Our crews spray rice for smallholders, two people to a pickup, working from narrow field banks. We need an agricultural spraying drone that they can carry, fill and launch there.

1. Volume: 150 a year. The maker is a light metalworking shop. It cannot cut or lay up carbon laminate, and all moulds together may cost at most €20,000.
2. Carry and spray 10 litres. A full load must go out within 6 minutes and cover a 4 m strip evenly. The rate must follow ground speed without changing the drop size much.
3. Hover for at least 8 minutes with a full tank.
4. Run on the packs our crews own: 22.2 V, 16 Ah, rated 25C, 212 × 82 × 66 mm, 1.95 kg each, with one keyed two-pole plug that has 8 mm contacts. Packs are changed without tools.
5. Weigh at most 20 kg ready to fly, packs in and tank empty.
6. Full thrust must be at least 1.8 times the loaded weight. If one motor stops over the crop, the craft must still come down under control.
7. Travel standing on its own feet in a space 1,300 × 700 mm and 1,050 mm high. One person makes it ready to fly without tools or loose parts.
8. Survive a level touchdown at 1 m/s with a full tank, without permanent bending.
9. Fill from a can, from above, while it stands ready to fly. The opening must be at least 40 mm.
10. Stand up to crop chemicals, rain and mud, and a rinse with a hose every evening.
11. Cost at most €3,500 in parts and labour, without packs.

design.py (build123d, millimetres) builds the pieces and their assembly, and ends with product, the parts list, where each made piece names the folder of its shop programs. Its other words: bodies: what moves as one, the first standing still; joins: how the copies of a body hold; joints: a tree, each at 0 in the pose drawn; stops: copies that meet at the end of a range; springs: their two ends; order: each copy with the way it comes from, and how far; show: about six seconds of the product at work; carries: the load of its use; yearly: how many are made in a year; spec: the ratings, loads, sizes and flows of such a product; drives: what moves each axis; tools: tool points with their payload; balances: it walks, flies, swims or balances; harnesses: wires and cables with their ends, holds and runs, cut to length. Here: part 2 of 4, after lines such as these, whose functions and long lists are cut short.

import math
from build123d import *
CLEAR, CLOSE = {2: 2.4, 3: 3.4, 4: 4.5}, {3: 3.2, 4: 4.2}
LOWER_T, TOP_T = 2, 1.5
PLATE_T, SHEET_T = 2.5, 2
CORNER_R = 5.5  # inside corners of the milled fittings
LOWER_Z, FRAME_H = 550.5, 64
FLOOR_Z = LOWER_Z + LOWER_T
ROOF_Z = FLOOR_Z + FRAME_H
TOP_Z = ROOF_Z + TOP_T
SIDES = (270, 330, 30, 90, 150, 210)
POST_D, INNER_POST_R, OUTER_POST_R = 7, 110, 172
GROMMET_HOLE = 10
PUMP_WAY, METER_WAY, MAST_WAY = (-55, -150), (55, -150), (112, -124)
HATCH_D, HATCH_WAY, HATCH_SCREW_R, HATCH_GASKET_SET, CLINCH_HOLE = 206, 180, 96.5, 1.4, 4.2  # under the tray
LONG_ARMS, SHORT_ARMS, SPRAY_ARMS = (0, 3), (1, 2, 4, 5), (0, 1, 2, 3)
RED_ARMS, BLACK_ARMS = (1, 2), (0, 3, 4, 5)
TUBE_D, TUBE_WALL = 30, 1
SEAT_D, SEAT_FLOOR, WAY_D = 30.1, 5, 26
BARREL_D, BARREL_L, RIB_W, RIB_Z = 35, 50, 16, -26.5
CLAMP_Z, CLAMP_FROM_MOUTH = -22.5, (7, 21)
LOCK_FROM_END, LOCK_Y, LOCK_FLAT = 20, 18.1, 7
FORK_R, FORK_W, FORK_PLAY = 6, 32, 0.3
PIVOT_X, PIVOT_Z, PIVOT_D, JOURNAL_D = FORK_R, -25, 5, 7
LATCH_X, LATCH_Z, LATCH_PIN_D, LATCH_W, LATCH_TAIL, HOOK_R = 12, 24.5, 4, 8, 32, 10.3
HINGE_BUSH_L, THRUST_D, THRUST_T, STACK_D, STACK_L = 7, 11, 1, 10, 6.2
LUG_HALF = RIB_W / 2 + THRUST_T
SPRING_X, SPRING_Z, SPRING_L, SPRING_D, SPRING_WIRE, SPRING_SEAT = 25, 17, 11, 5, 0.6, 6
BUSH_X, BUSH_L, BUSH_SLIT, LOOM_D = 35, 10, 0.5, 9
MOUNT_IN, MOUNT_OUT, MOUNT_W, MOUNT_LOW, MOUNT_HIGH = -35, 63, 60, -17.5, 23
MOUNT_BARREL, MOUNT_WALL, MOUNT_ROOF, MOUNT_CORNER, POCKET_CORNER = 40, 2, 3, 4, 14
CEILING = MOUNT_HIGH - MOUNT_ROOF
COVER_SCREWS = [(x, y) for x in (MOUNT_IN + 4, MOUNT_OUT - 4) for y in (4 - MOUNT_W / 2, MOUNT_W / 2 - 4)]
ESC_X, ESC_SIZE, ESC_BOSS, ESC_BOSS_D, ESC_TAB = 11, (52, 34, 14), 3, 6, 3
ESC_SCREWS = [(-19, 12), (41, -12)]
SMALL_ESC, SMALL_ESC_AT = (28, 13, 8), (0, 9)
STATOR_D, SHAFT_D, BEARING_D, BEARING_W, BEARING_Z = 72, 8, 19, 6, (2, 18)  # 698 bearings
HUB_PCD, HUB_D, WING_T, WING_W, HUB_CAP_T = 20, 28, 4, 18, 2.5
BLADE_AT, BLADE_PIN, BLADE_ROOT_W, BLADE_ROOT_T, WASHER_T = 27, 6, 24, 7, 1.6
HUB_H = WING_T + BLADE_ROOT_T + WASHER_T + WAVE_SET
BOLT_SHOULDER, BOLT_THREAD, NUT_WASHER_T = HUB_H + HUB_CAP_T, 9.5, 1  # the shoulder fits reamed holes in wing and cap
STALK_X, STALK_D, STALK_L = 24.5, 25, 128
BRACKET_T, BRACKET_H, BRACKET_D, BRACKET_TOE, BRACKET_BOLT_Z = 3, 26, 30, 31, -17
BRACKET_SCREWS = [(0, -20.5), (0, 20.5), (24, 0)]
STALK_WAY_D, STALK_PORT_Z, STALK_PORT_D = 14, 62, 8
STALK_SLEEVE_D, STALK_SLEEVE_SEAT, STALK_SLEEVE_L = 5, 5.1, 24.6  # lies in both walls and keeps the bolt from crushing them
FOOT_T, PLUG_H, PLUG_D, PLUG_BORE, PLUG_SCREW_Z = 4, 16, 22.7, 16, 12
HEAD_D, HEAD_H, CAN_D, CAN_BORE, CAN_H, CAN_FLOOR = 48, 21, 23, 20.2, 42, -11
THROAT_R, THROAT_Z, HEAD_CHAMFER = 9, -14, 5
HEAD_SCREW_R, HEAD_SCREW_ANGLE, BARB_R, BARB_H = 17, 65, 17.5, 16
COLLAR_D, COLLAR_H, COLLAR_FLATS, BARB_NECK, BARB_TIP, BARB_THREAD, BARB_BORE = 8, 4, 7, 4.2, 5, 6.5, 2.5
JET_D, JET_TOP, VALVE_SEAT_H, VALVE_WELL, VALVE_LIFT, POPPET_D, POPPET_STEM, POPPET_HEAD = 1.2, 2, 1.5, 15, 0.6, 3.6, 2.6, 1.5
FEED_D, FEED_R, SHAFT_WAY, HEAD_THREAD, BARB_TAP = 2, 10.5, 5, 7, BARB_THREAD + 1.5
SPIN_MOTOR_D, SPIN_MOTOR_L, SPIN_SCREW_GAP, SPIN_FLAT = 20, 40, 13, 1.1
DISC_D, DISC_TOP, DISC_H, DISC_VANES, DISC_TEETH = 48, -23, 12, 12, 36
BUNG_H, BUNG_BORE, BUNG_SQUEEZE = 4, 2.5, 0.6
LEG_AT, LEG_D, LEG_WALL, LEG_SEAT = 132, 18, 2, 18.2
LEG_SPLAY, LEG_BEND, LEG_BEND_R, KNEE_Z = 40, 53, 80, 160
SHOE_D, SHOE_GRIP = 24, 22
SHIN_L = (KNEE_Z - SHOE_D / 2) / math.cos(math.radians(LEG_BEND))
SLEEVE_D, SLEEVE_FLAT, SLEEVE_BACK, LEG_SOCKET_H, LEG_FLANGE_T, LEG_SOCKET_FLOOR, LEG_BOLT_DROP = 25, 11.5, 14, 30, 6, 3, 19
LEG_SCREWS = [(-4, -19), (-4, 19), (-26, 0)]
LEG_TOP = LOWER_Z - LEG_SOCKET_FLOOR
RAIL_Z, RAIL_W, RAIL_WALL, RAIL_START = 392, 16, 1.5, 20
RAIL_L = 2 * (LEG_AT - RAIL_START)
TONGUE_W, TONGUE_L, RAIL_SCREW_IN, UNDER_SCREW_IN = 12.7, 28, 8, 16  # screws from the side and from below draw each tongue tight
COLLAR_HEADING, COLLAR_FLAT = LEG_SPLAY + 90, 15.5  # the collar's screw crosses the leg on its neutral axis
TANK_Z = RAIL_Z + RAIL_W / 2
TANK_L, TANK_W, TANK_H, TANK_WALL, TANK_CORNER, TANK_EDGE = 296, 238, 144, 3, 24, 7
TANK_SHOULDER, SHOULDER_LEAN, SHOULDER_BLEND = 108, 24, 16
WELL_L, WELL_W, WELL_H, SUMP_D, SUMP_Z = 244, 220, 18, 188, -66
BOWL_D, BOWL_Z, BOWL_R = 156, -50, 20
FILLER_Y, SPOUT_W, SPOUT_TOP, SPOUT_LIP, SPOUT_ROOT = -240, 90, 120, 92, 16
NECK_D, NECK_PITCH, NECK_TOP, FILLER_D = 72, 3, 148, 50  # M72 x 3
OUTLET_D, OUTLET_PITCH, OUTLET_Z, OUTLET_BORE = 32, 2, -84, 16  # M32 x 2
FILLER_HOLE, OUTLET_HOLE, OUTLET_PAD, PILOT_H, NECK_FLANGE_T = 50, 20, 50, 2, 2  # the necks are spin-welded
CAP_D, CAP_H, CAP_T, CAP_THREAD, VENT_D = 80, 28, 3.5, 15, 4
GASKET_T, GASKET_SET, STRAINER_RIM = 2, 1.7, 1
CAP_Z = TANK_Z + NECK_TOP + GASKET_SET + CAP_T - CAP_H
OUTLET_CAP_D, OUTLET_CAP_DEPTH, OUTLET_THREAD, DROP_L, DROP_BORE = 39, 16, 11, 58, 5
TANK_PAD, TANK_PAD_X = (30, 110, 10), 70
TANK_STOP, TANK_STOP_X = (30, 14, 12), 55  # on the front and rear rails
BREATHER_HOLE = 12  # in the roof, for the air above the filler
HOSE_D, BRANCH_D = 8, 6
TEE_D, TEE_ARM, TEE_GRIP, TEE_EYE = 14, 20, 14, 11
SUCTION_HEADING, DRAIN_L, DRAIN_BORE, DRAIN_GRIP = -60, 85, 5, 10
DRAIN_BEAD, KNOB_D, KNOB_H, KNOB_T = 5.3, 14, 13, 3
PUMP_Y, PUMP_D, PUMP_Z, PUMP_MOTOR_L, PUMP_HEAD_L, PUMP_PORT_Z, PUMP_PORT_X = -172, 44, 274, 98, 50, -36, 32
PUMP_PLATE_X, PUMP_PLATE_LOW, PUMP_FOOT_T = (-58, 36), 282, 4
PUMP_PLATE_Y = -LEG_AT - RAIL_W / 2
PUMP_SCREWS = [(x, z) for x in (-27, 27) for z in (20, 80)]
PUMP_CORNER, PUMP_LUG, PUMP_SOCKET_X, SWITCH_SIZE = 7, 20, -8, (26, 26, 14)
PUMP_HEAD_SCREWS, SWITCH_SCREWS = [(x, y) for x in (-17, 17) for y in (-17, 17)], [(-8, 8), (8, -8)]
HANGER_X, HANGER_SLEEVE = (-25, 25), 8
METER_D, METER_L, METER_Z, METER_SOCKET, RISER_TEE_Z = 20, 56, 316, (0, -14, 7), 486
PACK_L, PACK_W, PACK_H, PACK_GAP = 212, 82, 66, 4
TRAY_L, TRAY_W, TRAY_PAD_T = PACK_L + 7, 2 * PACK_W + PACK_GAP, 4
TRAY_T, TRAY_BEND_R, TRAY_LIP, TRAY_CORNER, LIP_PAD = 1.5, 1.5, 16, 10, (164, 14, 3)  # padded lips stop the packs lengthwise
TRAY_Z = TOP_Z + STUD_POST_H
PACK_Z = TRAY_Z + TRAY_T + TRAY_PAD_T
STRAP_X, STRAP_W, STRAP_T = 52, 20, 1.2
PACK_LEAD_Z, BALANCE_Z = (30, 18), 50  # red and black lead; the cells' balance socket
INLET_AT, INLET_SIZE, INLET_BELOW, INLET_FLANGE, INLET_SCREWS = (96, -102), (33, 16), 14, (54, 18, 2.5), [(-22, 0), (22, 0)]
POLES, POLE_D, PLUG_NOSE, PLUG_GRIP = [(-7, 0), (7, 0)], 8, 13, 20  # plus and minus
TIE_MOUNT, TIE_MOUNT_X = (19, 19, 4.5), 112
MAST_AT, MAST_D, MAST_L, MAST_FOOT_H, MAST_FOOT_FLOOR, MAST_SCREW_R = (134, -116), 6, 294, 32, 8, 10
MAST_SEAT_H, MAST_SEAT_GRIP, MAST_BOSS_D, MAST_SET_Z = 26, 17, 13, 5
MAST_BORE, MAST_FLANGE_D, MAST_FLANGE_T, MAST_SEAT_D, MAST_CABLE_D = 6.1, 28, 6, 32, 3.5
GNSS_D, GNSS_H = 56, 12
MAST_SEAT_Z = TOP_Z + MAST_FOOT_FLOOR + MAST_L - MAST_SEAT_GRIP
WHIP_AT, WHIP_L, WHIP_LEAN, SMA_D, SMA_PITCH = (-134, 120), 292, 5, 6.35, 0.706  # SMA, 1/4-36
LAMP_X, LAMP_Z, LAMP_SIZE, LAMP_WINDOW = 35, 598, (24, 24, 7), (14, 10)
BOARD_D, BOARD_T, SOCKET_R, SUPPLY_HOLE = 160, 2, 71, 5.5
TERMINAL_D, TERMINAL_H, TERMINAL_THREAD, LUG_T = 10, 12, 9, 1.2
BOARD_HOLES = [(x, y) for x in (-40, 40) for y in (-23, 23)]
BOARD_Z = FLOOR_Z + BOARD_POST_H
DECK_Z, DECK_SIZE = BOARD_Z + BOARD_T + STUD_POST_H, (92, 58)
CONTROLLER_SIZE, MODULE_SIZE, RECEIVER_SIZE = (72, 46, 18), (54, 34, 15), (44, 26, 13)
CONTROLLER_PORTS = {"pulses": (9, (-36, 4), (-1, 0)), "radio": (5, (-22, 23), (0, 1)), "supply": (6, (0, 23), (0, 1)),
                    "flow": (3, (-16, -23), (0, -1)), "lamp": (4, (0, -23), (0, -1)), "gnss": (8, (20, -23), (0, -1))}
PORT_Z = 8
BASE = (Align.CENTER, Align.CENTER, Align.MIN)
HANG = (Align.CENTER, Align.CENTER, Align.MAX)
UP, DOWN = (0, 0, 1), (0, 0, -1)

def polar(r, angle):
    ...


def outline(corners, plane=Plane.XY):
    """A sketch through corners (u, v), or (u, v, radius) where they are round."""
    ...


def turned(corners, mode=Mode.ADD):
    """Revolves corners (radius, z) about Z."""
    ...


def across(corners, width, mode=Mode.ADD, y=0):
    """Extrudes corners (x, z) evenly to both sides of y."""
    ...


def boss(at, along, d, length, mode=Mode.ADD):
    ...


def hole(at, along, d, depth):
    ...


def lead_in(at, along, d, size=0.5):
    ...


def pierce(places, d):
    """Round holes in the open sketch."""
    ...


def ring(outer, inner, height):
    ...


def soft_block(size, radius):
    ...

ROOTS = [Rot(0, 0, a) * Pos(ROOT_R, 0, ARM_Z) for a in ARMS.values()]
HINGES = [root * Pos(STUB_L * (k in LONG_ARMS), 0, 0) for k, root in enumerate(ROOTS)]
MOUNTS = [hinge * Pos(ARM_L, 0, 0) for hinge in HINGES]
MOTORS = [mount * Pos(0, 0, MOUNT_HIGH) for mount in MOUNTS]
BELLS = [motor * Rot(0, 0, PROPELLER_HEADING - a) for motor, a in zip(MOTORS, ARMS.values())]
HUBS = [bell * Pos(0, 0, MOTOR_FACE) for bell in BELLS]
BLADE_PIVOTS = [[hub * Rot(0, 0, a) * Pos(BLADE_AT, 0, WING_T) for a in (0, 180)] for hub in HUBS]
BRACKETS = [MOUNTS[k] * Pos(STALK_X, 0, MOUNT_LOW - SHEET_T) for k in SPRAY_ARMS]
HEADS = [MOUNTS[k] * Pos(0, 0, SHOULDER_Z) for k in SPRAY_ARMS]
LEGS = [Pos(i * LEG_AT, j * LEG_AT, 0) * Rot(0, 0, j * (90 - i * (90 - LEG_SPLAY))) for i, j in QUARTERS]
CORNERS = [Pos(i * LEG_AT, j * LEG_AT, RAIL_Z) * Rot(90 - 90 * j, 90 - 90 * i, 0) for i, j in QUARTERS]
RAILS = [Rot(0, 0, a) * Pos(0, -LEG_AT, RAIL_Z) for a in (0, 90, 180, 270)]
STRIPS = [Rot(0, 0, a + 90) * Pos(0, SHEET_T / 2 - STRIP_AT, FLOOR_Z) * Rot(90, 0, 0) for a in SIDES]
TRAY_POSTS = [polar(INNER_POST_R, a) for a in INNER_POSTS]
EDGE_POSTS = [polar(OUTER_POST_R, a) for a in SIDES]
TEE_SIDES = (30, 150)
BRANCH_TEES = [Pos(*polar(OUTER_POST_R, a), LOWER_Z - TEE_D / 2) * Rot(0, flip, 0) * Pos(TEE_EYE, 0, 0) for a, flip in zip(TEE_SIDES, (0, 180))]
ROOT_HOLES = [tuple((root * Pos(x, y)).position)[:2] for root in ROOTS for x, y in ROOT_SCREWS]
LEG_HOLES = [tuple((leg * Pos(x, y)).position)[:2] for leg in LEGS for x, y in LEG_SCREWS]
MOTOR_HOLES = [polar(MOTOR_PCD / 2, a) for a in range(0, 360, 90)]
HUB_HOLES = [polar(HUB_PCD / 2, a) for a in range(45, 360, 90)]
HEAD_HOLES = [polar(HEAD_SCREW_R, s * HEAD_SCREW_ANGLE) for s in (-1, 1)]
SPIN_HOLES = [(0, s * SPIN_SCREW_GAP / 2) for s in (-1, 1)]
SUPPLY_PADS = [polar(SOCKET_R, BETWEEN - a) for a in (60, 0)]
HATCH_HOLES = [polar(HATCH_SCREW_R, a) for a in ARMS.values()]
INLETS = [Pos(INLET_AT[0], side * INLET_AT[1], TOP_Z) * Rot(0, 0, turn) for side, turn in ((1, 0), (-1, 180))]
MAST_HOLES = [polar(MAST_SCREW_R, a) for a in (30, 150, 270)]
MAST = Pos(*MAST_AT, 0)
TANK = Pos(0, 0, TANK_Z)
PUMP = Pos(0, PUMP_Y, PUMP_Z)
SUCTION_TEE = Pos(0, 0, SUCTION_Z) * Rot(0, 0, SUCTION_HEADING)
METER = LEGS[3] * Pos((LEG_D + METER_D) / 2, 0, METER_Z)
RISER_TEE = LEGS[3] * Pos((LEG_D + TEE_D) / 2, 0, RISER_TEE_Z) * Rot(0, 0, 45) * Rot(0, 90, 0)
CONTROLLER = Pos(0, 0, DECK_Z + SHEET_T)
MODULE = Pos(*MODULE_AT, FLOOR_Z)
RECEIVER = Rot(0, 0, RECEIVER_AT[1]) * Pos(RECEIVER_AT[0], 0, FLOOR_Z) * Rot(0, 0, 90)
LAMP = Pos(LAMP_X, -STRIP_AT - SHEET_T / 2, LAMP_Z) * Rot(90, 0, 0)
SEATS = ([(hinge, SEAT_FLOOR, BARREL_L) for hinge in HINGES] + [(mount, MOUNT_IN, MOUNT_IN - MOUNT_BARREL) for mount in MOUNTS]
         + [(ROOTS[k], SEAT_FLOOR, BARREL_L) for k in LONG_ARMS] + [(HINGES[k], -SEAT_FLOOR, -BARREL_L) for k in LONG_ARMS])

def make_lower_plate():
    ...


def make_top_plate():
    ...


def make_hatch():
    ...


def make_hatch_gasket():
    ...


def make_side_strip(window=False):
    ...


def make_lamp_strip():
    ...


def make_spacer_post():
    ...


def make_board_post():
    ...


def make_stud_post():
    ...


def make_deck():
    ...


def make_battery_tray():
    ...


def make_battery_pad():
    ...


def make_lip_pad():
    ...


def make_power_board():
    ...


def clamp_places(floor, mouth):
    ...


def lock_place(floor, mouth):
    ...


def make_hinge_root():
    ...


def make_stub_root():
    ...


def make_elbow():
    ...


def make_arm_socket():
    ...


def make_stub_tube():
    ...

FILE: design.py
def make_atomizer_motor():
    with BuildPart() as motor:
        turned([(2.05, 0), (SPIN_MOTOR_D / 2, 0), (SPIN_MOTOR_D / 2, SPIN_MOTOR_L), (0, SPIN_MOTOR_L), (0, SPIN_MOTOR_L - 2), (2.05, SPIN_MOTOR_L - 2),
                (2.05, SPIN_MOTOR_L - 6), (4.8, SPIN_MOTOR_L - 6), (4.8, 6), (2.05, 6)])
        for x, y in SPIN_HOLES:
            hole((x, y, 0), UP, 2, 4.5)
    return motor.part


def make_atomizer_rotor():
    seat = DISC_TOP - CAN_FLOOR
    tip = seat - DISC_H - 3
    with BuildPart() as rotor:
        turned([(0, tip), (1.5, tip), (1.5, seat), (2, seat), (2, 6.05), (4.5, 6.05), (4.5, SPIN_MOTOR_L - 6.05), (2, SPIN_MOTOR_L - 6.05),
                (2, SPIN_MOTOR_L - 2.5), (0, SPIN_MOTOR_L - 2.5)])
        across([(SPIN_FLAT, tip), (2, tip), (2, seat), (SPIN_FLAT, seat)], 4, Mode.SUBTRACT)
    return rotor.part


def make_atomizer_bung():
    with BuildPart() as bung:
        turned([(BUNG_BORE / 2, -5), (CAN_BORE / 2 - 0.5, -5), (CAN_BORE / 2 + BUNG_SQUEEZE, -3), (CAN_BORE / 2 + BUNG_SQUEEZE, 0),
                (CAN_D / 2, 0), (CAN_D / 2, 2), (5, BUNG_H), (BUNG_BORE / 2, BUNG_H)])
    return bung.part


# ---------------------------------------------------------------- legs and cradle

def make_leg():
    reach, drop = polar(SHIN_L, 90 - LEG_BEND)
    with BuildPart() as leg:
        with BuildLine(Plane.XZ) as path:
            FilletPolyline((0, LEG_TOP), (0, KNEE_Z), (reach, KNEE_Z - drop), radius=LEG_BEND_R)
        with BuildSketch(Plane.XY.offset(LEG_TOP)):
            Circle(LEG_D / 2)
            Circle(LEG_D / 2 - LEG_WALL, mode=Mode.SUBTRACT)
        sweep(path=path.wire())
        hole((-LEG_D, 0, LOWER_Z - LEG_BOLT_DROP), (1, 0, 0), CLOSE[4], 2 * LEG_D)
        hole((0, -LEG_D, RAIL_Z), (0, 1, 0), CLOSE[4], 2 * LEG_D)
    return leg.part


def make_foot():
    """A ball-ended cap; the leg's end lies at the ball's centre."""
    r, bore = SHOE_D / 2, LEG_D / 2 - 0.4
    with BuildPart() as foot:
        Sphere(r)
        turned([(0, 0), (r, 0), (r - 0.6, SHOE_GRIP), (0, SHOE_GRIP)])
        turned([(0, -6), (4, -6, 2), (6, 0), (bore, 0), (bore, SHOE_GRIP - 0.8), (bore + 0.8, SHOE_GRIP), (0, SHOE_GRIP)], Mode.SUBTRACT)
    return foot.part


def leg_cross_hole(z, heading, reach):
    """Clear on the flat, tapped beyond the leg."""
    x, y = polar(1, heading)
    hole((0, 0, z), (x, y, 0), CLOSE[4], reach)
    hole((0, 0, z), (-x, -y, 0), 4, reach)


def sleeve_sketch():
    """With a flat for the screw's head, and extra wall opposite for its thread."""
    extra = SLEEVE_BACK - SLEEVE_D / 2
    with BuildSketch() as sketch:
        with Locations((-extra / 2, 0)):
            SlotCenterToCenter(extra, SLEEVE_D)
        with Locations((SLEEVE_FLAT + 1, 0)):
            Rectangle(2, SLEEVE_D, mode=Mode.SUBTRACT)
    return sketch.sketch


def make_leg_socket():
    with BuildPart() as socket:
        extrude(outline([(14, -8, 10), (-3, -29, 7), (-36, 0, 7), (-3, 29, 7), (14, 8, 10)]), LEG_FLANGE_T, dir=DOWN)
        extrude(sleeve_sketch(), -LEG_SOCKET_H)
        hole((0, 0, -LEG_SOCKET_H), UP, LEG_SEAT, LEG_SOCKET_H - LEG_SOCKET_FLOOR)
        lead_in((0, 0, -LEG_SOCKET_H), UP, LEG_SEAT)
        for x, y in LEG_SCREWS:
            hole((x, y, 0), DOWN, 4, LEG_FLANGE_T)
        leg_cross_hole(-LEG_BOLT_DROP, 0, SLEEVE_BACK)
    return socket.part


def make_rail_corner():
    """A collar on the leg, with a tongue for each rail. Turned over, it serves the mirrored corners."""
    half = RAIL_W / 2
    with BuildPart() as corner:
        with BuildSketch() as plan:
            add(outline([(-COLLAR_FLAT, -5.5, 3), (-6, -SLEEVE_D / 2, 8), (6, -SLEEVE_D / 2, 8), (COLLAR_FLAT, -5.5, 3), (COLLAR_FLAT, half), (-COLLAR_FLAT, half)]),
                rotation=COLLAR_HEADING)
            add(outline([(0, half), (-RAIL_START, half), (-RAIL_START, -half), (3 - RAIL_START, -half, CORNER_R), (-half, 3 - RAIL_START, CORNER_R),
                         (-half, -RAIL_START), (half, -RAIL_START), (half, 0)]))
            fillet([v for v in plan.vertices() if abs(max(v.X, v.Y) - half) < 0.01 and -RAIL_START < min(v.X, v.Y) < 0], CORNER_R)
        extrude(amount=half, both=True)
        with BuildSketch(Plane.ZY.offset(RAIL_START), Plane.XZ.offset(RAIL_START)):
            RectangleRounded(TONGUE_W, TONGUE_W, 1.5)
        extrude(amount=TONGUE_L)
        hole((0, 0, -half), UP, LEG_SEAT, RAIL_W)
        lead_in((0, 0, -half), UP, LEG_SEAT)
        lead_in((0, 0, half), DOWN, LEG_SEAT)
        leg_cross_hole(0, COLLAR_HEADING, SLEEVE_D)
        hole((-RAIL_START - RAIL_SCREW_IN, half, 0), (0, -1, 0), 4, RAIL_W)
        hole((half, -RAIL_START - RAIL_SCREW_IN, 0), (-1, 0, 0), 4, RAIL_W)
        for heading in (180, 270):
            hole((*polar(RAIL_START + UNDER_SCREW_IN, heading), -half), UP, 4, RAIL_W)
    return corner.part


def make_rail(through=()):
    with BuildPart() as rail:
        Box(RAIL_L, RAIL_W, RAIL_W)
        Box(RAIL_L, RAIL_W - 2 * RAIL_WALL, RAIL_W - 2 * RAIL_WALL, mode=Mode.SUBTRACT)
        for side in (-1, 1):
            hole((side * (RAIL_L / 2 - RAIL_SCREW_IN), 0, 0), (0, -1, 0), CLEAR[4], RAIL_W)
            hole((side * (RAIL_L / 2 - UNDER_SCREW_IN), 0, 0), DOWN, CLEAR[4], RAIL_W)
        for x in through:
            hole((x, 0, 0), (0, -1, 0), CLEAR[4], RAIL_W)
            hole((x, 0, 0), (0, 1, 0), HANGER_SLEEVE + 0.2, RAIL_W)
    return rail.part


def make_pump_rail():
    return make_rail(HANGER_X)


def make_hanger_sleeve():
    return ring(HANGER_SLEEVE, CLOSE[4], RAIL_W - RAIL_WALL + 0.5)  # keeps the nut from crushing the rail


def make_pump_plate():
    """Drawn flat; its y is the height above the pump's head."""
    (left, right), low, high = PUMP_PLATE_X, PUMP_PLATE_LOW - PUMP_Z, TANK_Z - PUMP_Z - 1
    with BuildPart() as plate:
        with BuildSketch():
            add(outline([(left, low, 6), (right, low, 6), (right, high, 6), (left, high, 6)]))
            pierce(PUMP_SCREWS + [(x, RAIL_Z - PUMP_Z) for x in HANGER_X], CLEAR[4])
            with Locations((left + 14, low + 30)):
                SlotOverall(30, 13, rotation=90, mode=Mode.SUBTRACT)
        extrude(amount=PLATE_T)
    return plate.part


# ---------------------------------------------------------------- tank and pipework

def tank_body(inset=0):
    """The tank's closed outer form or, set in by the wall, the room inside it."""
    side, tip = -TANK_W / 2, FILLER_Y - SPOUT_W / 2
    slope = (SPOUT_LIP - SPOUT_ROOT) / (side - tip)
    lift = inset * math.hypot(1, slope)
    with BuildPart() as spout:
        with BuildSketch():
            with Locations((0, FILLER_Y / 2)):
                SlotCenterToCenter(-FILLER_Y, SPOUT_W - 2 * inset, rotation=90)
        extrude(amount=SPOUT_TOP - inset)
        extrude(outline([(tip - 10, SPOUT_LIP + 10 * slope + lift), (side + 10, SPOUT_ROOT - 10 * slope + lift), (side + 10, TANK_H), (tip - 10, TANK_H)], Plane.YZ),
                SPOUT_W, both=True, mode=Mode.INTERSECT)
        fillet([e for e in spout.edges() - spout.edges().filter_by(Axis.Z) if e.center().Y < side], TANK_EDGE + 1 - inset)
    steep, fall = math.atan2(-BOWL_Z - WELL_H, (SUMP_D - BOWL_D) / 2), math.atan2(BOWL_Z - SUMP_Z, (BOWL_D - OUTLET_PAD) / 2)
    rise, draw_in = polar(inset / math.cos((steep - fall) / 2), math.degrees(steep + fall) / 2)
    shoulder = TANK_SHOULDER - inset * math.tan(math.radians(SHOULDER_LEAN / 2))
    with BuildPart() as body:
        with BuildSketch(Plane.XY.offset(inset)):
            RectangleRounded(TANK_L - 2 * inset, TANK_W - 2 * inset, TANK_CORNER - inset)
        extrude(amount=shoulder - inset)
        extrude(body.faces().sort_by(Axis.Z)[-1], TANK_H - inset - shoulder, taper=SHOULDER_LEAN)
        fillet(body.edges().filter_by_position(Axis.Z, shoulder - 1, shoulder + 1), SHOULDER_BLEND - inset)
        fillet(body.edges().group_by(Axis.Z)[-1], TANK_EDGE - inset)
        fillet(body.edges().group_by(Axis.Z)[0], TANK_EDGE - inset)
        with BuildSketch(Plane.XY.offset(inset)):  # the well lies between the side rails and the stops
            RectangleRounded(WELL_L - 2 * inset, WELL_W - 2 * inset, 2 * TANK_CORNER - inset)
        extrude(amount=-WELL_H)
        fillet(body.edges().group_by(Axis.Z)[0], TANK_EDGE - inset)
        fillet(body.faces().filter_by(Plane.XY).sort_by(Axis.Z)[1].inner_wires()[0].edges(), 1 + inset)
        turned([(0, SUMP_Z + inset), (OUTLET_PAD / 2 - inset * math.tan(fall / 2), SUMP_Z + inset, BOWL_R - inset),
                (BOWL_D / 2 - draw_in, BOWL_Z + rise, BOWL_R - inset), (SUMP_D / 2 - inset * math.tan(steep / 2), inset - WELL_H), (0, inset - WELL_H)])
        add(spout.part)
        fillet(body.edges(Select.NEW), 2 + inset)
    return body.part


def make_tank():
    with BuildPart() as tank:
        add(tank_body())
        add(tank_body(TANK_WALL), mode=Mode.SUBTRACT)
        hole((0, FILLER_Y, SPOUT_TOP), DOWN, FILLER_HOLE, 2 * TANK_WALL)
        hole((0, 0, SUMP_Z), UP, OUTLET_HOLE, 2 * TANK_WALL)
        hole((0, 0, TANK_H), DOWN, BREATHER_HOLE, 2 * TANK_WALL)
    return tank.part


def tank_neck(d, pitch, height, mouth, opening):
    """A threaded neck, from the tank's face outward. Its pilot centres it in the tank's opening."""
    r, pilot, depth, start = d / 2, opening / 2 - 0.25, 0.7 * pitch, NECK_FLANGE_T + 1.5 * pitch
    with BuildPart() as neck:
        turned([(opening / 2 - 2, -PILOT_H), (pilot, -PILOT_H), (pilot, 0), (r + 1, 0), (r + 1, NECK_FLANGE_T), (r - depth, NECK_FLANGE_T), (r - depth, start),
                (r, start), (r, height - depth), (r - depth, height), (mouth / 2, height)])
    return neck.part


def make_filler_neck():
    return tank_neck(NECK_D, NECK_PITCH, NECK_TOP - SPOUT_TOP, FILLER_D, FILLER_HOLE)


def make_outlet_neck():
    return tank_neck(OUTLET_D, OUTLET_PITCH, SUMP_Z - OUTLET_Z, OUTLET_BORE, OUTLET_HOLE)


def make_filler_cap(core=NECK_D):
    r, bore, depth = CAP_D / 2, NECK_D / 2, CAP_H - CAP_T
    with BuildPart() as cap:
        turned([(bore + 0.5, 0), (r - 0.5, 0), (r, 0.5), (r, CAP_H, 2.5), (VENT_D / 2, CAP_H), (VENT_D / 2, depth), (bore + 0.2, depth),
                (bore + 0.2, CAP_THREAD), (core / 2, CAP_THREAD), (core / 2, bore + 0.5 - core / 2)])
    return cap.part


def make_outlet_cap(core=OUTLET_D):
    """From the gasket's seat; its drop pipe fits an 8 mm push-in tee."""
    r, bore, pipe, relief = OUTLET_CAP_D / 2, OUTLET_D / 2, HOSE_D / 2, OUTLET_CAP_DEPTH - OUTLET_THREAD
    with BuildPart() as cap:
        turned([(DROP_BORE / 2, -DROP_L), (pipe - 0.5, -DROP_L), (pipe, 0.5 - DROP_L), (pipe, TEE_GRIP + 2 - DROP_L), (6, TEE_GRIP + 4 - DROP_L), (7, -12), (r, -4),
                (r, OUTLET_CAP_DEPTH), (bore + 0.5, OUTLET_CAP_DEPTH), (core / 2, OUTLET_CAP_DEPTH - 0.5 - bore + core / 2), (core / 2, relief),
                (bore + 0.2, relief), (bore + 0.2, 0), (DROP_BORE / 2, 0)])
    return cap.part


def make_drain_plug():
    """For hose of 5 bore. A low, smooth bead seals it, and fingers pull it by the knob."""
    r, stem, bead, knob = HOSE_D / 2, DRAIN_BORE / 2, DRAIN_BEAD / 2, KNOB_D / 2
    with BuildPart() as plug:
        turned([(0, -DRAIN_GRIP), (stem - 0.4, -DRAIN_GRIP), (bead, 2 - DRAIN_GRIP, 2), (bead, 4 - DRAIN_GRIP, 2), (stem, 5 - DRAIN_GRIP), (stem, 0), (r, 0),
                (r, KNOB_H - KNOB_T, 2), (knob, KNOB_H - KNOB_T, 0.8), (knob, KNOB_H, 0.8), (0, KNOB_H)])
    return plug.part


def make_filler_gasket():
    return ring(NECK_D + 0.6, FILLER_D + 7, GASKET_T)


def make_outlet_gasket():
    return ring(OUTLET_D - 1, OUTLET_BORE, GASKET_T)


def make_tank_pad():
    return soft_block(TANK_PAD, 5)


def make_tank_stop():
    return soft_block(TANK_STOP, 2)


def make_tank_breather():
    r = BREATHER_HOLE / 2 + 0.3
    with BuildPart() as breather:  # its membrane passes air both ways, and no liquid
        turned([(3.5, -TANK_WALL - 2.5), (r - 1, -TANK_WALL - 2.5), (r + 0.7, -TANK_WALL), (r, -TANK_WALL), (r, 0),
                (r + 2.5, 0), (r + 2.5, 3.5, 1.5), (0, 3.5), (0, 2), (3.5, 2)])
    return breather.part


def make_strainer():
    r = FILLER_D / 2
    with BuildPart() as strainer:
        turned([(0, -40), (r - 5, -40), (r - 0.4, 0), (r + 3, 0), (r + 3, STRAINER_RIM), (r - 1.4, STRAINER_RIM), (r - 6, -39), (0, -39)])
        with Locations((0, 0, -40)), GridLocations(3.5, 0, 7, 1):
            Box(1.5, 26, 1, align=BASE, mode=Mode.SUBTRACT)
    return strainer.part


def make_vent_valve():
    with BuildPart() as valve:
        turned([(0.4, -5), (1.5, -5), (2.5, -1), (4, -1), (4, 0), (VENT_D / 2 + 0.2, 0), (VENT_D / 2 + 0.2, CAP_T),
                (VENT_D / 2 + 0.6, CAP_T), (VENT_D / 2 - 0.4, CAP_T + 1), (0.8, CAP_T + 1)])
    return valve.part


def tee_ports(ports):
    """A push-in fitting's body: for each port its direction and its hose."""
    for way, _ in ports:
        boss((0, 0, 0), way, TEE_D - 2 - 0.5 * (way == ports[-1][0]), TEE_ARM)
        boss(Vector(way) * 7.5, way, TEE_D, TEE_ARM - 10)
    for way, hose in ports:
        hole((0, 0, 0), way, 4.5 - 0.5 * (way == ports[-1][0]), TEE_ARM)
        hole(Vector(way) * (TEE_ARM - TEE_GRIP), way, hose, TEE_GRIP)


def make_hose_tee():
    with BuildPart() as tee:
        tee_ports([((-1, 0, 0), HOSE_D), ((1, 0, 0), HOSE_D), (UP, HOSE_D)])
    return tee.part


def make_branch_tee():
    with BuildPart() as tee:
        with Locations((-TEE_EYE + 1.5, 0, 0)):
            Box(11, 8, TEE_D)
        hole((-TEE_EYE, 0, -TEE_D / 2), UP, CLEAR[3], TEE_D)
        tee_ports([((0, -1, 0), HOSE_D), ((0, 1, 0), BRANCH_D), ((1, 0, 0), BRANCH_D)])
    return tee.part


def make_flow_meter():
    r, half = METER_D / 2, METER_L / 2
    with BuildPart() as meter:
        turned([(2.5, -half), (6.5, -half), (6.5, -16), (r, -15), (r, 15), (6.5, 16), (6.5, half), (2.5, half)])
        with Locations((0, -r - 1.5, 0)):
            Box(12, 12, 14)
        hole(METER_SOCKET, DOWN, 5.2, 6)  # M5 socket
    return meter.part


def make_leg_tie(d):
    """A cable tie round a leg and a fitting of that diameter."""
    gap = (LEG_D + d) / 2
    lean = math.degrees(math.acos((LEG_D - d) / 2 / gap))
    with BuildPart() as tie:
        for band, mode in ((1, Mode.ADD), (0, Mode.SUBTRACT)):
            (a, b), (c, e) = polar(LEG_D / 2 + band, lean), polar(d / 2 + band, lean)
            with BuildSketch():
                with BuildLine():
                    ThreePointArc((a, b), (-LEG_D / 2 - band, 0), (a, -b))
                    Line((a, -b), (gap + c, -e))
                    ThreePointArc((gap + c, -e), (gap + d / 2 + band, 0), (gap + c, e))
                    Line((gap + c, e), (a, b))
                make_face()
            extrude(amount=1.8, both=True, mode=mode)
        with Locations((gap + d / 2 + 2.5, 0, 0)):
            Box(4, 5, 5)
    return tie.part


def make_pump_motor():
    r, back = PUMP_D / 2 - 0.5, PUMP_PLATE_Y - PLATE_T - PUMP_FOOT_T - PUMP_Y
    with BuildPart() as motor:
        turned([(0, 0), (r, 0), (r, PUMP_MOTOR_L - 30), (r - 1, PUMP_MOTOR_L - 30), (r - 1, PUMP_MOTOR_L, 6), (0, PUMP_MOTOR_L)])
        with BuildSketch():
            RectangleRounded(PUMP_D, PUMP_D, PUMP_CORNER)
            pierce(PUMP_HEAD_SCREWS, 3)
        extrude(amount=5)
        with Locations((0, back - 4, PUMP_MOTOR_L / 2)):
            Box(26, 8, 70)
        hole((PUMP_SOCKET_X, 0, PUMP_MOTOR_L), DOWN, 8.2, 7.5)  # M8 socket
        turned([(0, 0), (3.05, 0), (3.05, 12), (13.5, 12), (13.5, 56), (3.05, 56), (3.05, 65), (0, 65)], Mode.SUBTRACT)
    return motor.part


def make_pump_rotor():
    with BuildPart() as rotor:
        turned([(0, -12), (3, -12), (3, 12.05), (13, 12.05), (13, 55.95), (3, 55.95), (3, 64), (0, 64)])
        boss((1.5, 0, -12), UP, 18, 8)
    return rotor.part


def make_pump_head():
    with BuildPart() as head:
        with BuildSketch():
            RectangleRounded(PUMP_D, PUMP_D, PUMP_CORNER)
        extrude(amount=-PUMP_HEAD_L)
        chamfer(head.edges().group_by(Axis.Z)[0], 2)
        for x, y in PUMP_HEAD_SCREWS:
            hole((x, y, 0), DOWN, CLOSE[3], PUMP_LUG)
            hole((x, y, -PUMP_LUG), DOWN, 11, PUMP_HEAD_L)
        for x, y in SWITCH_SCREWS:
            hole((x, y, -PUMP_HEAD_L), UP, 3, HEAD_THREAD)
        boss((-PUMP_PORT_X, 0, PUMP_PORT_Z), (1, 0, 0), 15, 2 * PUMP_PORT_X)
        hole((-PUMP_PORT_X, 0, PUMP_PORT_Z), (1, 0, 0), 5, 2 * PUMP_PORT_X)
        hole((0, 0, 0), DOWN, 24, 14)
    return head.part


def make_pump_switch():
    with BuildPart() as switch:
        add(cased(SWITCH_SIZE, 5), rotation=(180, 0, 0))
        for x, y in SWITCH_SCREWS:
            hole((x, y, 0), DOWN, CLOSE[3], SWITCH_SIZE[2])
    return switch.part


def make_pump_foot():
    with BuildPart() as foot:
        with BuildSketch():
            with Locations((0, 50)):
                RectangleRounded(66, 74, 6)
            pierce(PUMP_SCREWS, CLEAR[4])
        extrude(amount=PUMP_FOOT_T)
    return foot.part


# ---------------------------------------------------------------- packs, mast and electronics

def make_battery():
    with BuildPart() as pack:
        Box(PACK_L, PACK_W, PACK_H, align=BASE)
        fillet(pack.edges(), 6)
        for z in (PACK_H / 3, 2 * PACK_H / 3):  # the sleeve sinks in between the pairs of cells
            for side in (-1, 1):
                hole((-PACK_L / 2, side * (PACK_W / 2 + 4), z), (1, 0, 0), 10, PACK_L)
        jst_socket("XH", 7, (PACK_L / 2, 0, BALANCE_Z), (1, 0))
    return pack.part


def make_battery_strap():
    half, height = TRAY_W / 2, PACK_Z + PACK_H - TRAY_Z
    with BuildPart() as strap:
        for t, mode in ((STRAP_T, Mode.ADD), (0, Mode.SUBTRACT)):
            low = (t,) if t else ()
            extrude(outline([(-half - t, -t, *low), (half + t, -t, *low), (half + t, height + t, 6 + t), (-half - t, height + t, 6 + t)], Plane.YZ),
                    STRAP_W / 2, both=True, mode=mode)
        with Locations((0, 20, height + STRAP_T)):
            Box(STRAP_W, 80, STRAP_T, align=BASE)
    return strap.part


def keyed_nose(play):
    """The plug's section: square at the plus pole and round at the minus pole, so it enters one way only."""
    x, y = (size / 2 - 1.5 - play for size in INLET_SIZE)
    return outline([(-x, -y, 1), (x, -y, 6), (x, y, 6), (-x, y, 1)], Plane.XY.offset(INLET_FLANGE[2]))


def make_pack_socket():
    floor = INLET_FLANGE[2] - PLUG_NOSE - 0.5
    with BuildPart() as socket:
        with BuildSketch():
            SlotOverall(*INLET_FLANGE[:2])
            pierce(INLET_SCREWS, CLOSE[3])
        extrude(amount=INLET_FLANGE[2])
        with BuildSketch():
            RectangleRounded(*INLET_SIZE, 3)
        extrude(amount=-INLET_BELOW)
        extrude(keyed_nose(0), PLUG_NOSE + 0.5, dir=DOWN, mode=Mode.SUBTRACT)
        for x, y in POLES:
            boss((x, y, floor), UP, POLE_D, PLUG_NOSE - 1)
    return socket.part


def make_pack_plug():
    mouth = INLET_FLANGE[2]
    with BuildPart() as plug:
        with Locations((0, 0, mouth)):
            add(cased((*INLET_SIZE, PLUG_GRIP)))
        for z in (5, 9, 13):
            with Locations((0, 0, mouth + z)), GridLocations(0, INLET_SIZE[1], 1, 2):
                Box(INLET_SIZE[0] - 10, 1.2, 1.5, mode=Mode.SUBTRACT)
        extrude(keyed_nose(0.1), PLUG_NOSE, dir=DOWN)
        for x, y in POLES:
            hole((x, y, mouth), DOWN, POLE_D, PLUG_NOSE)
    return plug.part


def make_tie_mount():
    length, width, height = TIE_MOUNT
    with BuildPart() as mount:
        Box(7, 9, height, align=HANG)
        Box(7, 5.5, height - 1.2, align=HANG, mode=Mode.SUBTRACT)
        Box(length, width, 1.3, align=HANG)
    return mount.part


def make_supply_terminal():
    r, spigot = TERMINAL_D / 2, SUPPLY_HOLE / 2 - 0.1
    with BuildPart() as terminal:
        turned([(0, -BOARD_T - 1), (spigot, -BOARD_T - 1), (spigot, 0), (r, 0), (r, TERMINAL_H), (0, TERMINAL_H)])
        hole((0, 0, TERMINAL_H), DOWN, 5, TERMINAL_THREAD)
    return terminal.part


def make_mast_foot():
    r, bore, rim = MAST_BOSS_D / 2, MAST_BORE / 2, MAST_FLANGE_D / 2
    with BuildPart() as foot:
        turned([(0, 0), (rim, 0), (rim, MAST_FLANGE_T - 0.5), (rim - 0.5, MAST_FLANGE_T), (r, MAST_FLANGE_T, 1), (r, MAST_FOOT_H - 1), (r - 1, MAST_FOOT_H),
                (bore + 0.4, MAST_FOOT_H), (bore, MAST_FOOT_H - 0.4), (bore, MAST_FOOT_FLOOR), (0, MAST_FOOT_FLOOR)])
        for x, y in MAST_HOLES:
            hole((x, y, 0), UP, 3, MAST_FLANGE_T)
        hole((0, 0, MAST_FOOT_H - MAST_SET_Z), (1, 0, 0), 3, r)
    return foot.part


def make_mast():
    with BuildPart() as mast:
        Cylinder(MAST_D / 2, MAST_L, align=BASE)
        hole((0, 0, 0), UP, MAST_D - 2 * TUBE_WALL, MAST_L)
    return mast.part


def make_mast_seat():
    r, bore = MAST_BOSS_D / 2, MAST_BORE / 2
    with BuildPart() as seat:
        turned([(bore + 0.4, 0), (r - 1, 0), (r, 1), (r, 9), (10, MAST_SEAT_H - 4), (MAST_SEAT_D / 2, MAST_SEAT_H - 1.5), (MAST_SEAT_D / 2, MAST_SEAT_H), (0, MAST_SEAT_H),
                (0, MAST_SEAT_GRIP), (bore, MAST_SEAT_GRIP), (bore, 0.4)])
        hole((0, 0, MAST_SET_Z), (1, 0, 0), 3, r)
    return seat.part


def make_gnss_receiver():
    r = GNSS_D / 2
    with BuildPart() as puck:
        turned([(0, 0), (r - 4, 0), (r, 3, 2), (r, GNSS_H - 4, 2), (r - 12, GNSS_H, 20), (0, GNSS_H)])
    return puck.part


def make_antenna_socket():
    with BuildPart() as socket:
        boss((0, 0, 0), UP, SMA_D, 11)
        with BuildSketch():
            RegularPolygon(4, 6, major_radius=False)
        extrude(amount=-2.5)
        boss((0, 0, 0), DOWN, 4, 9)
    return socket.part


def make_whip_antenna():
    knuckle = 22
    with BuildPart() as whip:
        turned([(SMA_D / 2, 0), (5.5, 0), (6, 1), (6, 12), (5, 13), (5, knuckle), (0, knuckle), (0, 6), (SMA_D / 2, 6)])
        with Locations(Pos(0, 0, knuckle) * Rot(0, WHIP_LEAN, 0)):
            Sphere(7)
            Cone(6.5, 6, 110, align=BASE)
            with Locations((0, 0, 110)):
                Cone(6, 2, WHIP_L - knuckle - 110, align=BASE)
    return whip.part

def cased(size, radius=3):
    """A bought unit in its case."""
    with BuildPart() as unit:
        with BuildSketch():
            RectangleRounded(*size[:2], radius)
        extrude(amount=size[2])
        chamfer(unit.edges().group_by(Axis.Z)[-1], 0.8)
    return unit.part


def jst_socket(series, ways, at, out):
    """The room for a JST GH or XH plug."""
    room = {"GH": (1.25 * ways + 1.6, 4.4, 3.5), "XH": (2.5 * ways + 2.5, 5.9, 5.5)}[series]
    with Locations(Plane(at, (-out[1], out[0], 0), (*out, 0))):
        Box(*room, align=HANG, mode=Mode.SUBTRACT)


def make_flight_controller():
    with BuildPart() as unit:
        add(cased(CONTROLLER_SIZE))
        for ways, at, out in CONTROLLER_PORTS.values():
            jst_socket("GH", ways, (*at, PORT_Z), out)
    return unit.part


def make_radio_receiver():
    with BuildPart() as unit:
        add(cased(RECEIVER_SIZE))
        jst_socket("GH", 5, (0, RECEIVER_SIZE[1] / 2, PORT_Z), (0, 1))
    return unit.part


def make_atomizer_controller():
    with BuildPart() as unit:
        add(cased(SMALL_ESC))
        jst_socket("XH", 3, (SMALL_ESC[0] / 2, 0, SMALL_ESC[2] / 2), (1, 0))
    return unit.part


def make_status_lamp():
    with BuildPart() as lamp:
        add(cased(LAMP_SIZE))
        turned([(0, LAMP_SIZE[2]), (5, LAMP_SIZE[2]), (4, LAMP_SIZE[2] + 2, 1), (0, LAMP_SIZE[2] + 2)])
    return lamp.part


# ---------------------------------------------------------------- standard parts

def key_socket(top, flats, depth):
    with BuildSketch(Plane.XY.offset(top)) as key:
        RegularPolygon(flats / 2, 6, major_radius=False)
    extrude(key.sketch, -depth, mode=Mode.SUBTRACT)


def shank(d, length):
    tip = 0.12 * d
    return [(0, -length), (d / 2 - tip, -length), (d / 2, tip - length), (d / 2, 0)]


def cap_screw(d, length):
    """ISO 4762."""
    head, key = {2: (3.8, 1.5), 3: (5.5, 2.5), 4: (7, 3)}[d]
    with BuildPart() as screw:
        turned([*shank(d, length), (head / 2, 0), (head / 2, 0.9 * d), (0.45 * head, d), (0, d)])
        key_socket(d, key, 0.55 * d)
    return screw.part


def button_screw(d, length):
    """ISO 7380."""
    high = 0.55 * d
    with BuildPart() as screw:
        turned([*shank(d, length), (0.95 * d, 0), (0.95 * d, 0.15 * high), (0.8 * d, 0.6 * high, 0.5 * d), (0.42 * d, high), (0, high)])
        key_socket(high, {3: 2, 4: 2.5, 5: 3}[d], 0.65 * high)
    return screw.part


def set_screw(d, length):
    """ISO 4026."""
    with BuildPart() as screw:
        turned([*shank(d, length), (0, 0)])
        key_socket(0, d / 2, d / 2)
    return screw.part


def nut(d, flats, height, crown=None, depth=None):
    """A hexagon nut, with a turned crown (locking ring or dome) on it."""
    with BuildPart() as piece:
        with BuildSketch():
            RegularPolygon(flats / 2, 6, major_radius=False)
        extrude(amount=height)
        if crown:
            turned([(0, height), (0.47 * flats, height), (0.47 * flats, *crown), (0, crown[0])])
        hole((0, 0, 0), UP, d, depth or 2 * height)
    return piece.part


def dowel(d, length):
    """ISO 2338."""
    with BuildPart() as pin:
        Cylinder(d / 2, length, align=BASE)
        chamfer(pin.edges().filter_by(GeomType.CIRCLE), 0.3)
    return pin.part


def clinch_nut():
    """M3."""
    with BuildPart() as piece:
        turned([(1.5, -0.9), (CLINCH_HOLE / 2, -0.9), (CLINCH_HOLE / 2, 0), (3.15, 0), (3.15, 1.5), (1.5, 1.5)])
    return piece.part


def grommet(seat, bore, panel):
    r = seat / 2
    with BuildPart() as piece:
        turned([(bore / 2, -1.5), (r + 1.5, -1.5, 1), (r + 1.5, 0), (r, 0), (r, panel), (r + 1.5, panel), (r + 1.5, panel + 1.5, 1), (bore / 2, panel + 1.5)])
    return piece.part


# ---------------------------------------------------------------- where each copy stands

WORLD = Location()


def aim(frame, at, head):
    """The place of a screw, pin or nut: it bears at that point, and its top looks along head."""
    return frame * Location(Plane(at, z_dir=head))


def some(frames, numbers):
    return [frames[k] for k in numbers]


def upright(spots, z, head=UP, frames=(WORLD,)):
    return [aim(frame, (x, y, z), head) for frame in frames for x, y in spots]


PLAIN_POSTS = TRAY_POSTS + [polar(OUTER_POST_R, a) for a in SIDES if a not in TEE_SIDES]
PUMP_FACE = PUMP_PLATE_Y - PLATE_T
PLACES = {
    "Lower plate": [Pos(0, 0, LOWER_Z)],
    "Top plate": [Pos(0, 0, ROOF_Z)],
    "Lamp strip": STRIPS[:1],
    "Side strip": STRIPS[1:],
    "Spacer post": upright(TRAY_POSTS + EDGE_POSTS, FLOOR_Z),
    "Board post": upright(BOARD_HOLES, FLOOR_Z),
    "Stud post": upright(BOARD_HOLES, BOARD_Z + BOARD_T) + upright(TRAY_POSTS, TOP_Z),
    "Power board": [Pos(0, 0, BOARD_Z)],
    "Deck": [Pos(0, 0, DECK_Z)],
    "Battery tray": [Pos(0, 0, TRAY_Z)],
    "Battery pad": [Pos(0, 0, TRAY_Z + TRAY_T)],
    "Lip pad": [Rot(0, 0, a) * Pos(0, TRAY_L / 2, TRAY_Z + TRAY_T + TRAY_BEND_R + LIP_PAD[1] / 2) * Rot(90, 0, 0) for a in (90, 270)],
    "Lower screw": upright(ROOT_HOLES + PLAIN_POSTS, LOWER_Z, DOWN),
    "Top screw": upright(ROOT_HOLES + EDGE_POSTS, TOP_Z),
    "Board screw": upright(BOARD_HOLES, LOWER_Z, DOWN),
    "Deck screw": upright(BOARD_HOLES, DECK_Z + SHEET_T),
    "Tray screw": upright(TRAY_POSTS, TRAY_Z + TRAY_T),
    "Grommet": upright([PUMP_WAY, METER_WAY], LOWER_Z),
    "Mast grommet": upright([MAST_WAY], ROOF_Z),
    "Hatch nut": upright(HATCH_HOLES, ROOF_Z, DOWN),
    "Hatch gasket": [Pos(0, 0, TOP_Z)],
    "Hatch": [Pos(0, 0, TOP_Z + HATCH_GASKET_SET)],
    "Hatch screw": upright(HATCH_HOLES, TOP_Z + HATCH_GASKET_SET + SHEET_T),

    "Hinge root": some(ROOTS, SHORT_ARMS),
    "Stub root": some(ROOTS, LONG_ARMS),
    "Stub tube": [root * Pos(SEAT_FLOOR, 0, 0) for root in some(ROOTS, LONG_ARMS)],
    "Elbow": some(HINGES, LONG_ARMS),
    "Arm socket": HINGES,
    "Latch": [h * Pos(LATCH_X, 0, LATCH_Z) * Rot(90, 0, 0) for h in HINGES],
    "Latch pin": [aim(h, (LATCH_X, -RIB_W / 2, LATCH_Z), (0, 1, 0)) for h in HINGES],
    "Latch spring": [h * Pos(SPRING_X, 0, SPRING_Z) for h in HINGES],
    "Hinge bush": [aim(h, (PIVOT_X, s * RIB_W / 2, PIVOT_Z), (0, s, 0)) for h in HINGES for s in (-1, 1)],
    "Hinge pin": [h * Pos(PIVOT_X, LUG_HALF, PIVOT_Z) * Rot(-90, 0, 0) for h in HINGES],
    "Hinge spring stack": [aim(h, (PIVOT_X, -FORK_W / 2, PIVOT_Z), (0, -1, 0)) for h in HINGES],
    "Hinge nut": [aim(h, (PIVOT_X, -FORK_W / 2 - STACK_L, PIVOT_Z), (0, -1, 0)) for h in HINGES],
    "Arm tube": [h * Pos(SEAT_FLOOR, 0, 0) for h in HINGES],
    "Loom bush": [aim(h, (BUSH_X - BUSH_L / 2, 0, 0), (1, 0, 0)) for h in HINGES],
    "Clamp screw": [aim(f, (x, RIB_W / 2, CLAMP_Z), (0, 1, 0)) for f, *seat in SEATS for x in clamp_places(*seat)],
    "Lock screw": [aim(f, (lock_place(*seat), LOCK_Y, 0), (0, 1, 0)) for f, *seat in SEATS],
    "Motor mount": some(MOUNTS, BLACK_ARMS),
    "Front motor mount": some(MOUNTS, RED_ARMS),
    "Mount cover": [m * Pos(0, 0, MOUNT_LOW - SHEET_T) for m in MOUNTS],
    "Cover screw": upright(COVER_SCREWS, MOUNT_LOW - SHEET_T, DOWN, MOUNTS),
    "Rotor controller": [m * Pos(0, 0, CEILING - ESC_BOSS) for m in MOUNTS],
    "Heat pad": [m * Pos(0, 0, CEILING) for m in MOUNTS],
    "Controller screw": upright(ESC_SCREWS, CEILING - ESC_BOSS - ESC_TAB, DOWN, MOUNTS),

    "Motor base": MOTORS,
    "Motor stator": MOTORS,
    "Motor bearing outer": [m * Pos(0, 0, z) for m in MOTORS for z in BEARING_Z],
    "Motor bearing inner": [b * Pos(0, 0, z) for b in BELLS for z in BEARING_Z],
    "Motor circlip": [b * Pos(0, 0, 1.2) for b in BELLS],
    "Motor bell": BELLS,
    "Motor screw": upright(MOTOR_HOLES, CEILING, DOWN, MOUNTS),
    "Propeller hub": HUBS,
    "Propeller cap": [hub * Pos(0, 0, HUB_H) for hub in HUBS],
    "Hub screw": upright(HUB_HOLES, HUB_H + HUB_CAP_T, UP, HUBS),
    "CCW blade": [p * Pos(0, 0, WASHER_T + BLADE_ROOT_T / 2) for pair in BLADE_PIVOTS[::2] for p in pair],
    "CW blade": [p * Pos(0, 0, WASHER_T + BLADE_ROOT_T / 2) for pair in BLADE_PIVOTS[1::2] for p in pair],
    "Blade washer": [p for pair in BLADE_PIVOTS for p in pair],
    "Wave washer": [p * Pos(0, 0, WASHER_T + BLADE_ROOT_T) for pair in BLADE_PIVOTS for p in pair],
    "Blade bolt": [aim(p, (0, 0, -WING_T), DOWN) for pair in BLADE_PIVOTS for p in pair],
    "Nut washer": [p * Pos(0, 0, BOLT_SHOULDER - WING_T) for pair in BLADE_PIVOTS for p in pair],
    "Blade nut": [p * Pos(0, 0, BOLT_SHOULDER - WING_T + NUT_WASHER_T) for pair in BLADE_PIVOTS for p in pair],

    "Stalk bracket": BRACKETS,
    "Bracket screw": upright(BRACKET_SCREWS, -BRACKET_T, DOWN, BRACKETS),
    "Bracket nut": upright(BRACKET_SCREWS, SHEET_T, UP, BRACKETS),
    "Stalk": [h * Pos(STALK_X, 0, FOOT_T) for h in HEADS],
    "Stalk sleeve": [aim(b, (0, -STALK_SLEEVE_L / 2, BRACKET_BOLT_Z), (0, 1, 0)) for b in BRACKETS],
    "Stalk bolt": [aim(b, (0, BRACKET_D / 2 + 0.12, BRACKET_BOLT_Z), (0, 1, 0)) for b in BRACKETS],
    "Stalk nut": [aim(b, (0, -BRACKET_D / 2 - 0.12, BRACKET_BOLT_Z), (0, -1, 0)) for b in BRACKETS],
    "Stalk grommet": [aim(h, (STALK_X - STALK_D / 2 + 0.3, 0, STALK_PORT_Z), (1, 0, 0)) for h in HEADS],
    "Stalk foot": HEADS,
    "Stalk screw": [aim(h, (STALK_X + STALK_D / 2, 0, PLUG_SCREW_Z), (1, 0, 0)) for h in HEADS],
    "Atomizer head": HEADS,
    "Head screw": upright(HEAD_HOLES, FOOT_T, UP, HEADS),
    "Hose barb": [h * Pos(-BARB_R, 0, 0) for h in HEADS],
    "Poppet": [h * Pos(-BARB_R, 0, -BARB_THREAD) for h in HEADS],
    "Valve spring": [h * Pos(-BARB_R, 0, -VALVE_WELL) for h in HEADS],
    "Atomizer motor": [h * Pos(0, 0, CAN_FLOOR) for h in HEADS],
    "Atomizer rotor": [h * Pos(0, 0, CAN_FLOOR) for h in HEADS],
    "Atomizer screw": upright(SPIN_HOLES, THROAT_Z, DOWN, HEADS),
    "Atomizer bung": [h * Pos(0, 0, CAN_H) for h in HEADS],
    "Spray disc": [h * Pos(0, 0, DISC_TOP) for h in HEADS],
    "Disc nut": upright([(0, 0)], DISC_TOP - DISC_H, DOWN, HEADS),
    "Atomizer controller": [m * Pos(SMALL_ESC_AT[0], MOUNT_WALL - MOUNT_W / 2, SMALL_ESC_AT[1]) * Rot(-90, 0, 0) for m in some(MOUNTS, SPRAY_ARMS)],

    "Leg socket": [leg * Pos(0, 0, LOWER_Z) for leg in LEGS],
    "Socket screw": upright(LEG_HOLES, FLOOR_Z),
    "Leg": LEGS,
    "Leg screw": [aim(leg, (SLEEVE_FLAT, 0, LOWER_Z - LEG_BOLT_DROP), (1, 0, 0)) for leg in LEGS],
    "Corner screw": [aim(corner * Rot(0, 0, COLLAR_HEADING), (COLLAR_FLAT, 0, 0), (1, 0, 0)) for corner in CORNERS],
    "Foot": [leg * Pos(0, 0, KNEE_Z) * Rot(0, -LEG_BEND, 0) * Pos(0, 0, -SHIN_L) for leg in LEGS],
    "Rail corner": CORNERS,
    "Pump rail": RAILS[:1],
    "Rail": RAILS[1:],
    "Rail screw": [aim(r, (s * (RAIL_L / 2 - RAIL_SCREW_IN), -RAIL_W / 2, 0), (0, -1, 0)) for r in RAILS for s in (-1, 1)]
    + upright([(s * (RAIL_L / 2 - UNDER_SCREW_IN), 0) for s in (-1, 1)], -RAIL_W / 2, DOWN, RAILS),
    "Tank stop": [r * Pos(s * TANK_STOP_X, RAIL_W / 2, 0) * Rot(-90, 0, 0) for r in RAILS[::2] for s in (-1, 1)],

    "Tank": [TANK],
    "Filler neck": upright([(0, FILLER_Y)], SPOUT_TOP, UP, [TANK]),
    "Outlet neck": upright([(0, 0)], SUMP_Z, DOWN, [TANK]),
    "Tank pad": [Pos(s * TANK_PAD_X, 0, LOWER_Z - TANK_PAD[2]) for s in (-1, 1)],
    "Tank breather": [TANK * Pos(0, 0, TANK_H)],
    "Strainer": [TANK * Pos(0, FILLER_Y, NECK_TOP)],
    "Filler cap": [Pos(0, FILLER_Y, CAP_Z)],
    "Filler gasket": [TANK * Pos(0, FILLER_Y, NECK_TOP + GASKET_SET - GASKET_T)],
    "Vent valve": [Pos(0, FILLER_Y, CAP_Z + CAP_H - CAP_T)],
    "Outlet cap": [TANK * Pos(0, 0, OUTLET_Z - GASKET_SET)],
    "Outlet gasket": [TANK * Pos(0, 0, OUTLET_Z - GASKET_SET)],
    "Hose tee": [SUCTION_TEE, RISER_TEE],
    "Drain hose": [aim(SUCTION_TEE, (TEE_GRIP - TEE_ARM, 0, 0), (-1, 0, 0))],
    "Drain plug": [aim(SUCTION_TEE, (TEE_GRIP - TEE_ARM - DRAIN_L, 0, 0), (-1, 0, 0))],
    "Branch tee": BRANCH_TEES,
    "Tee screw": upright([polar(OUTER_POST_R, a) for a in TEE_SIDES], LOWER_Z - TEE_D, DOWN),
    "Flow meter": [METER],
    "Meter tie": [LEGS[3] * Pos(0, 0, METER_Z + s * 11) for s in (-1, 1)],
    "Tee tie": [LEGS[3] * Pos(0, 0, RISER_TEE_Z + s * 12.5) for s in (-1, 1)],
    "Pump plate": [Pos(0, PUMP_PLATE_Y, PUMP_Z) * Rot(90, 0, 0)],
    "Hanger screw": [aim(WORLD, (x, PUMP_FACE, RAIL_Z), (0, -1, 0)) for x in HANGER_X],
    "Hanger sleeve": [aim(WORLD, (x, PUMP_PLATE_Y + RAIL_WALL, RAIL_Z), (0, 1, 0)) for x in HANGER_X],
    "Hanger nut": [aim(WORLD, (x, PUMP_PLATE_Y + RAIL_W + 0.5, RAIL_Z), (0, 1, 0)) for x in HANGER_X],
    "Pump motor": [PUMP],
    "Pump rotor": [PUMP],
    "Pump head": [PUMP],
    "Pump head screw": upright(PUMP_HEAD_SCREWS, -PUMP_LUG, DOWN, [PUMP]),
    "Pump switch": [PUMP * Pos(0, 0, -PUMP_HEAD_L)],
    "Switch screw": upright(SWITCH_SCREWS, -PUMP_HEAD_L - SWITCH_SIZE[2], DOWN, [PUMP]),
    "Pump foot": [Pos(0, PUMP_FACE, PUMP_Z) * Rot(90, 0, 0)],
    "Pump screw": [aim(WORLD, (x, PUMP_FACE - PUMP_FOOT_T, PUMP_Z + z), (0, -1, 0)) for x, z in PUMP_SCREWS],
    "Pump nut": [aim(WORLD, (x, PUMP_PLATE_Y, PUMP_Z + z), (0, 1, 0)) for x, z in PUMP_SCREWS],

    "Battery": [Pos(0, s * (PACK_W + PACK_GAP) / 2, PACK_Z) for s in (-1, 1)],
    "Battery strap": [Pos(s * STRAP_X, 0, TRAY_Z) for s in (-1, 1)],
    "Pack socket": INLETS,
    "Pack socket screw": upright(INLET_SCREWS, INLET_FLANGE[2], UP, INLETS),
    "Pack socket nut": upright(INLET_SCREWS, -TOP_T, DOWN, INLETS),
    "Pack plug": INLETS,
    "Tie mount": [Pos(TIE_MOUNT_X, 0, ROOF_Z)],
    "Supply terminal": upright(SUPPLY_PADS, BOARD_Z + BOARD_T),
    "Terminal screw": upright(SUPPLY_PADS, BOARD_Z + BOARD_T + TERMINAL_H + LUG_T),
    "Mast foot": [MAST * Pos(0, 0, TOP_Z)],
    "Mast screw": upright(MAST_HOLES, ROOF_Z, DOWN, [MAST]),
    "Mast": [MAST * Pos(0, 0, TOP_Z + MAST_FOOT_FLOOR)],
    "Mast seat": [MAST * Pos(0, 0, MAST_SEAT_Z)],
    "Mast set screw": [aim(MAST, (MAST_D / 2 + 4, 0, z), (1, 0, 0)) for z in (TOP_Z + MAST_FOOT_H - MAST_SET_Z, MAST_SEAT_Z + MAST_SET_Z)],
    "GNSS receiver": [MAST * Pos(0, 0, MAST_SEAT_Z + MAST_SEAT_H)],
    "Antenna socket": upright([WHIP_AT], ROOF_Z),
    "Antenna nut": upright([WHIP_AT], TOP_Z),
    "Whip antenna": [Pos(*WHIP_AT, ROOF_Z + 5) * Rot(0, 0, 145)],
    "Flight controller": [CONTROLLER],
    "Power module": [MODULE],
    "Radio receiver": [RECEIVER],
    "Status lamp": [LAMP],
}


def stand(name, piece):
    return [place * piece for place in PLACES[name]]


if __name__ == "__main__":
    assembly = Compound(children=[
        *stand("Lower plate", make_lower_plate()),  # Lower plate
        *stand("Top plate", make_top_plate()),  # Top plate
        *stand("Lamp strip", make_lamp_strip()),  # Lamp strip
        *stand("Side strip", make_side_strip()),  # Side strip
        *stand("Spacer post", make_spacer_post()),  # Spacer post
        *stand("Board post", make_board_post()),  # Board post
        *stand("Stud post", make_stud_post()),  # Stud post
        *stand("Power board", make_power_board()),  # Power board
        *stand("Deck", make_deck()),  # Deck
        *stand("Battery tray", make_battery_tray()),  # Battery tray
        *stand("Battery pad", make_battery_pad()),  # Battery pad
        *stand("Lip pad", make_lip_pad()),  # Lip pad
        *stand("Lower screw", button_screw(3, 8)),  # Lower screw
        *stand("Top screw", cap_screw(3, 8)),  # Top screw
        *stand("Board screw", button_screw(3, 6)),  # Board screw
        *stand("Deck screw", button_screw(3, 8)),  # Deck screw
        *stand("Tray screw", button_screw(3, 8)),  # Tray screw
        *stand("Grommet", grommet(GROMMET_HOLE, 7, LOWER_T)),  # Grommet
        *stand("Mast grommet", grommet(GROMMET_HOLE, MAST_CABLE_D, TOP_T)),  # Mast grommet
        *stand("Hatch nut", clinch_nut()),  # Hatch nut
        *stand("Hatch gasket", make_hatch_gasket()),  # Hatch gasket
        *stand("Hatch", make_hatch()),  # Hatch
        *stand("Hatch screw", button_screw(3, 8)),  # Hatch screw
        *stand("Hinge root", make_hinge_root()),  # Hinge root
        *stand("Stub root", make_stub_root()),  # Stub root
        *stand("Stub tube", make_stub_tube()),  # Stub tube
        *stand("Elbow", make_elbow()),  # Elbow
        *stand("Arm socket", make_arm_socket()),  # Arm socket
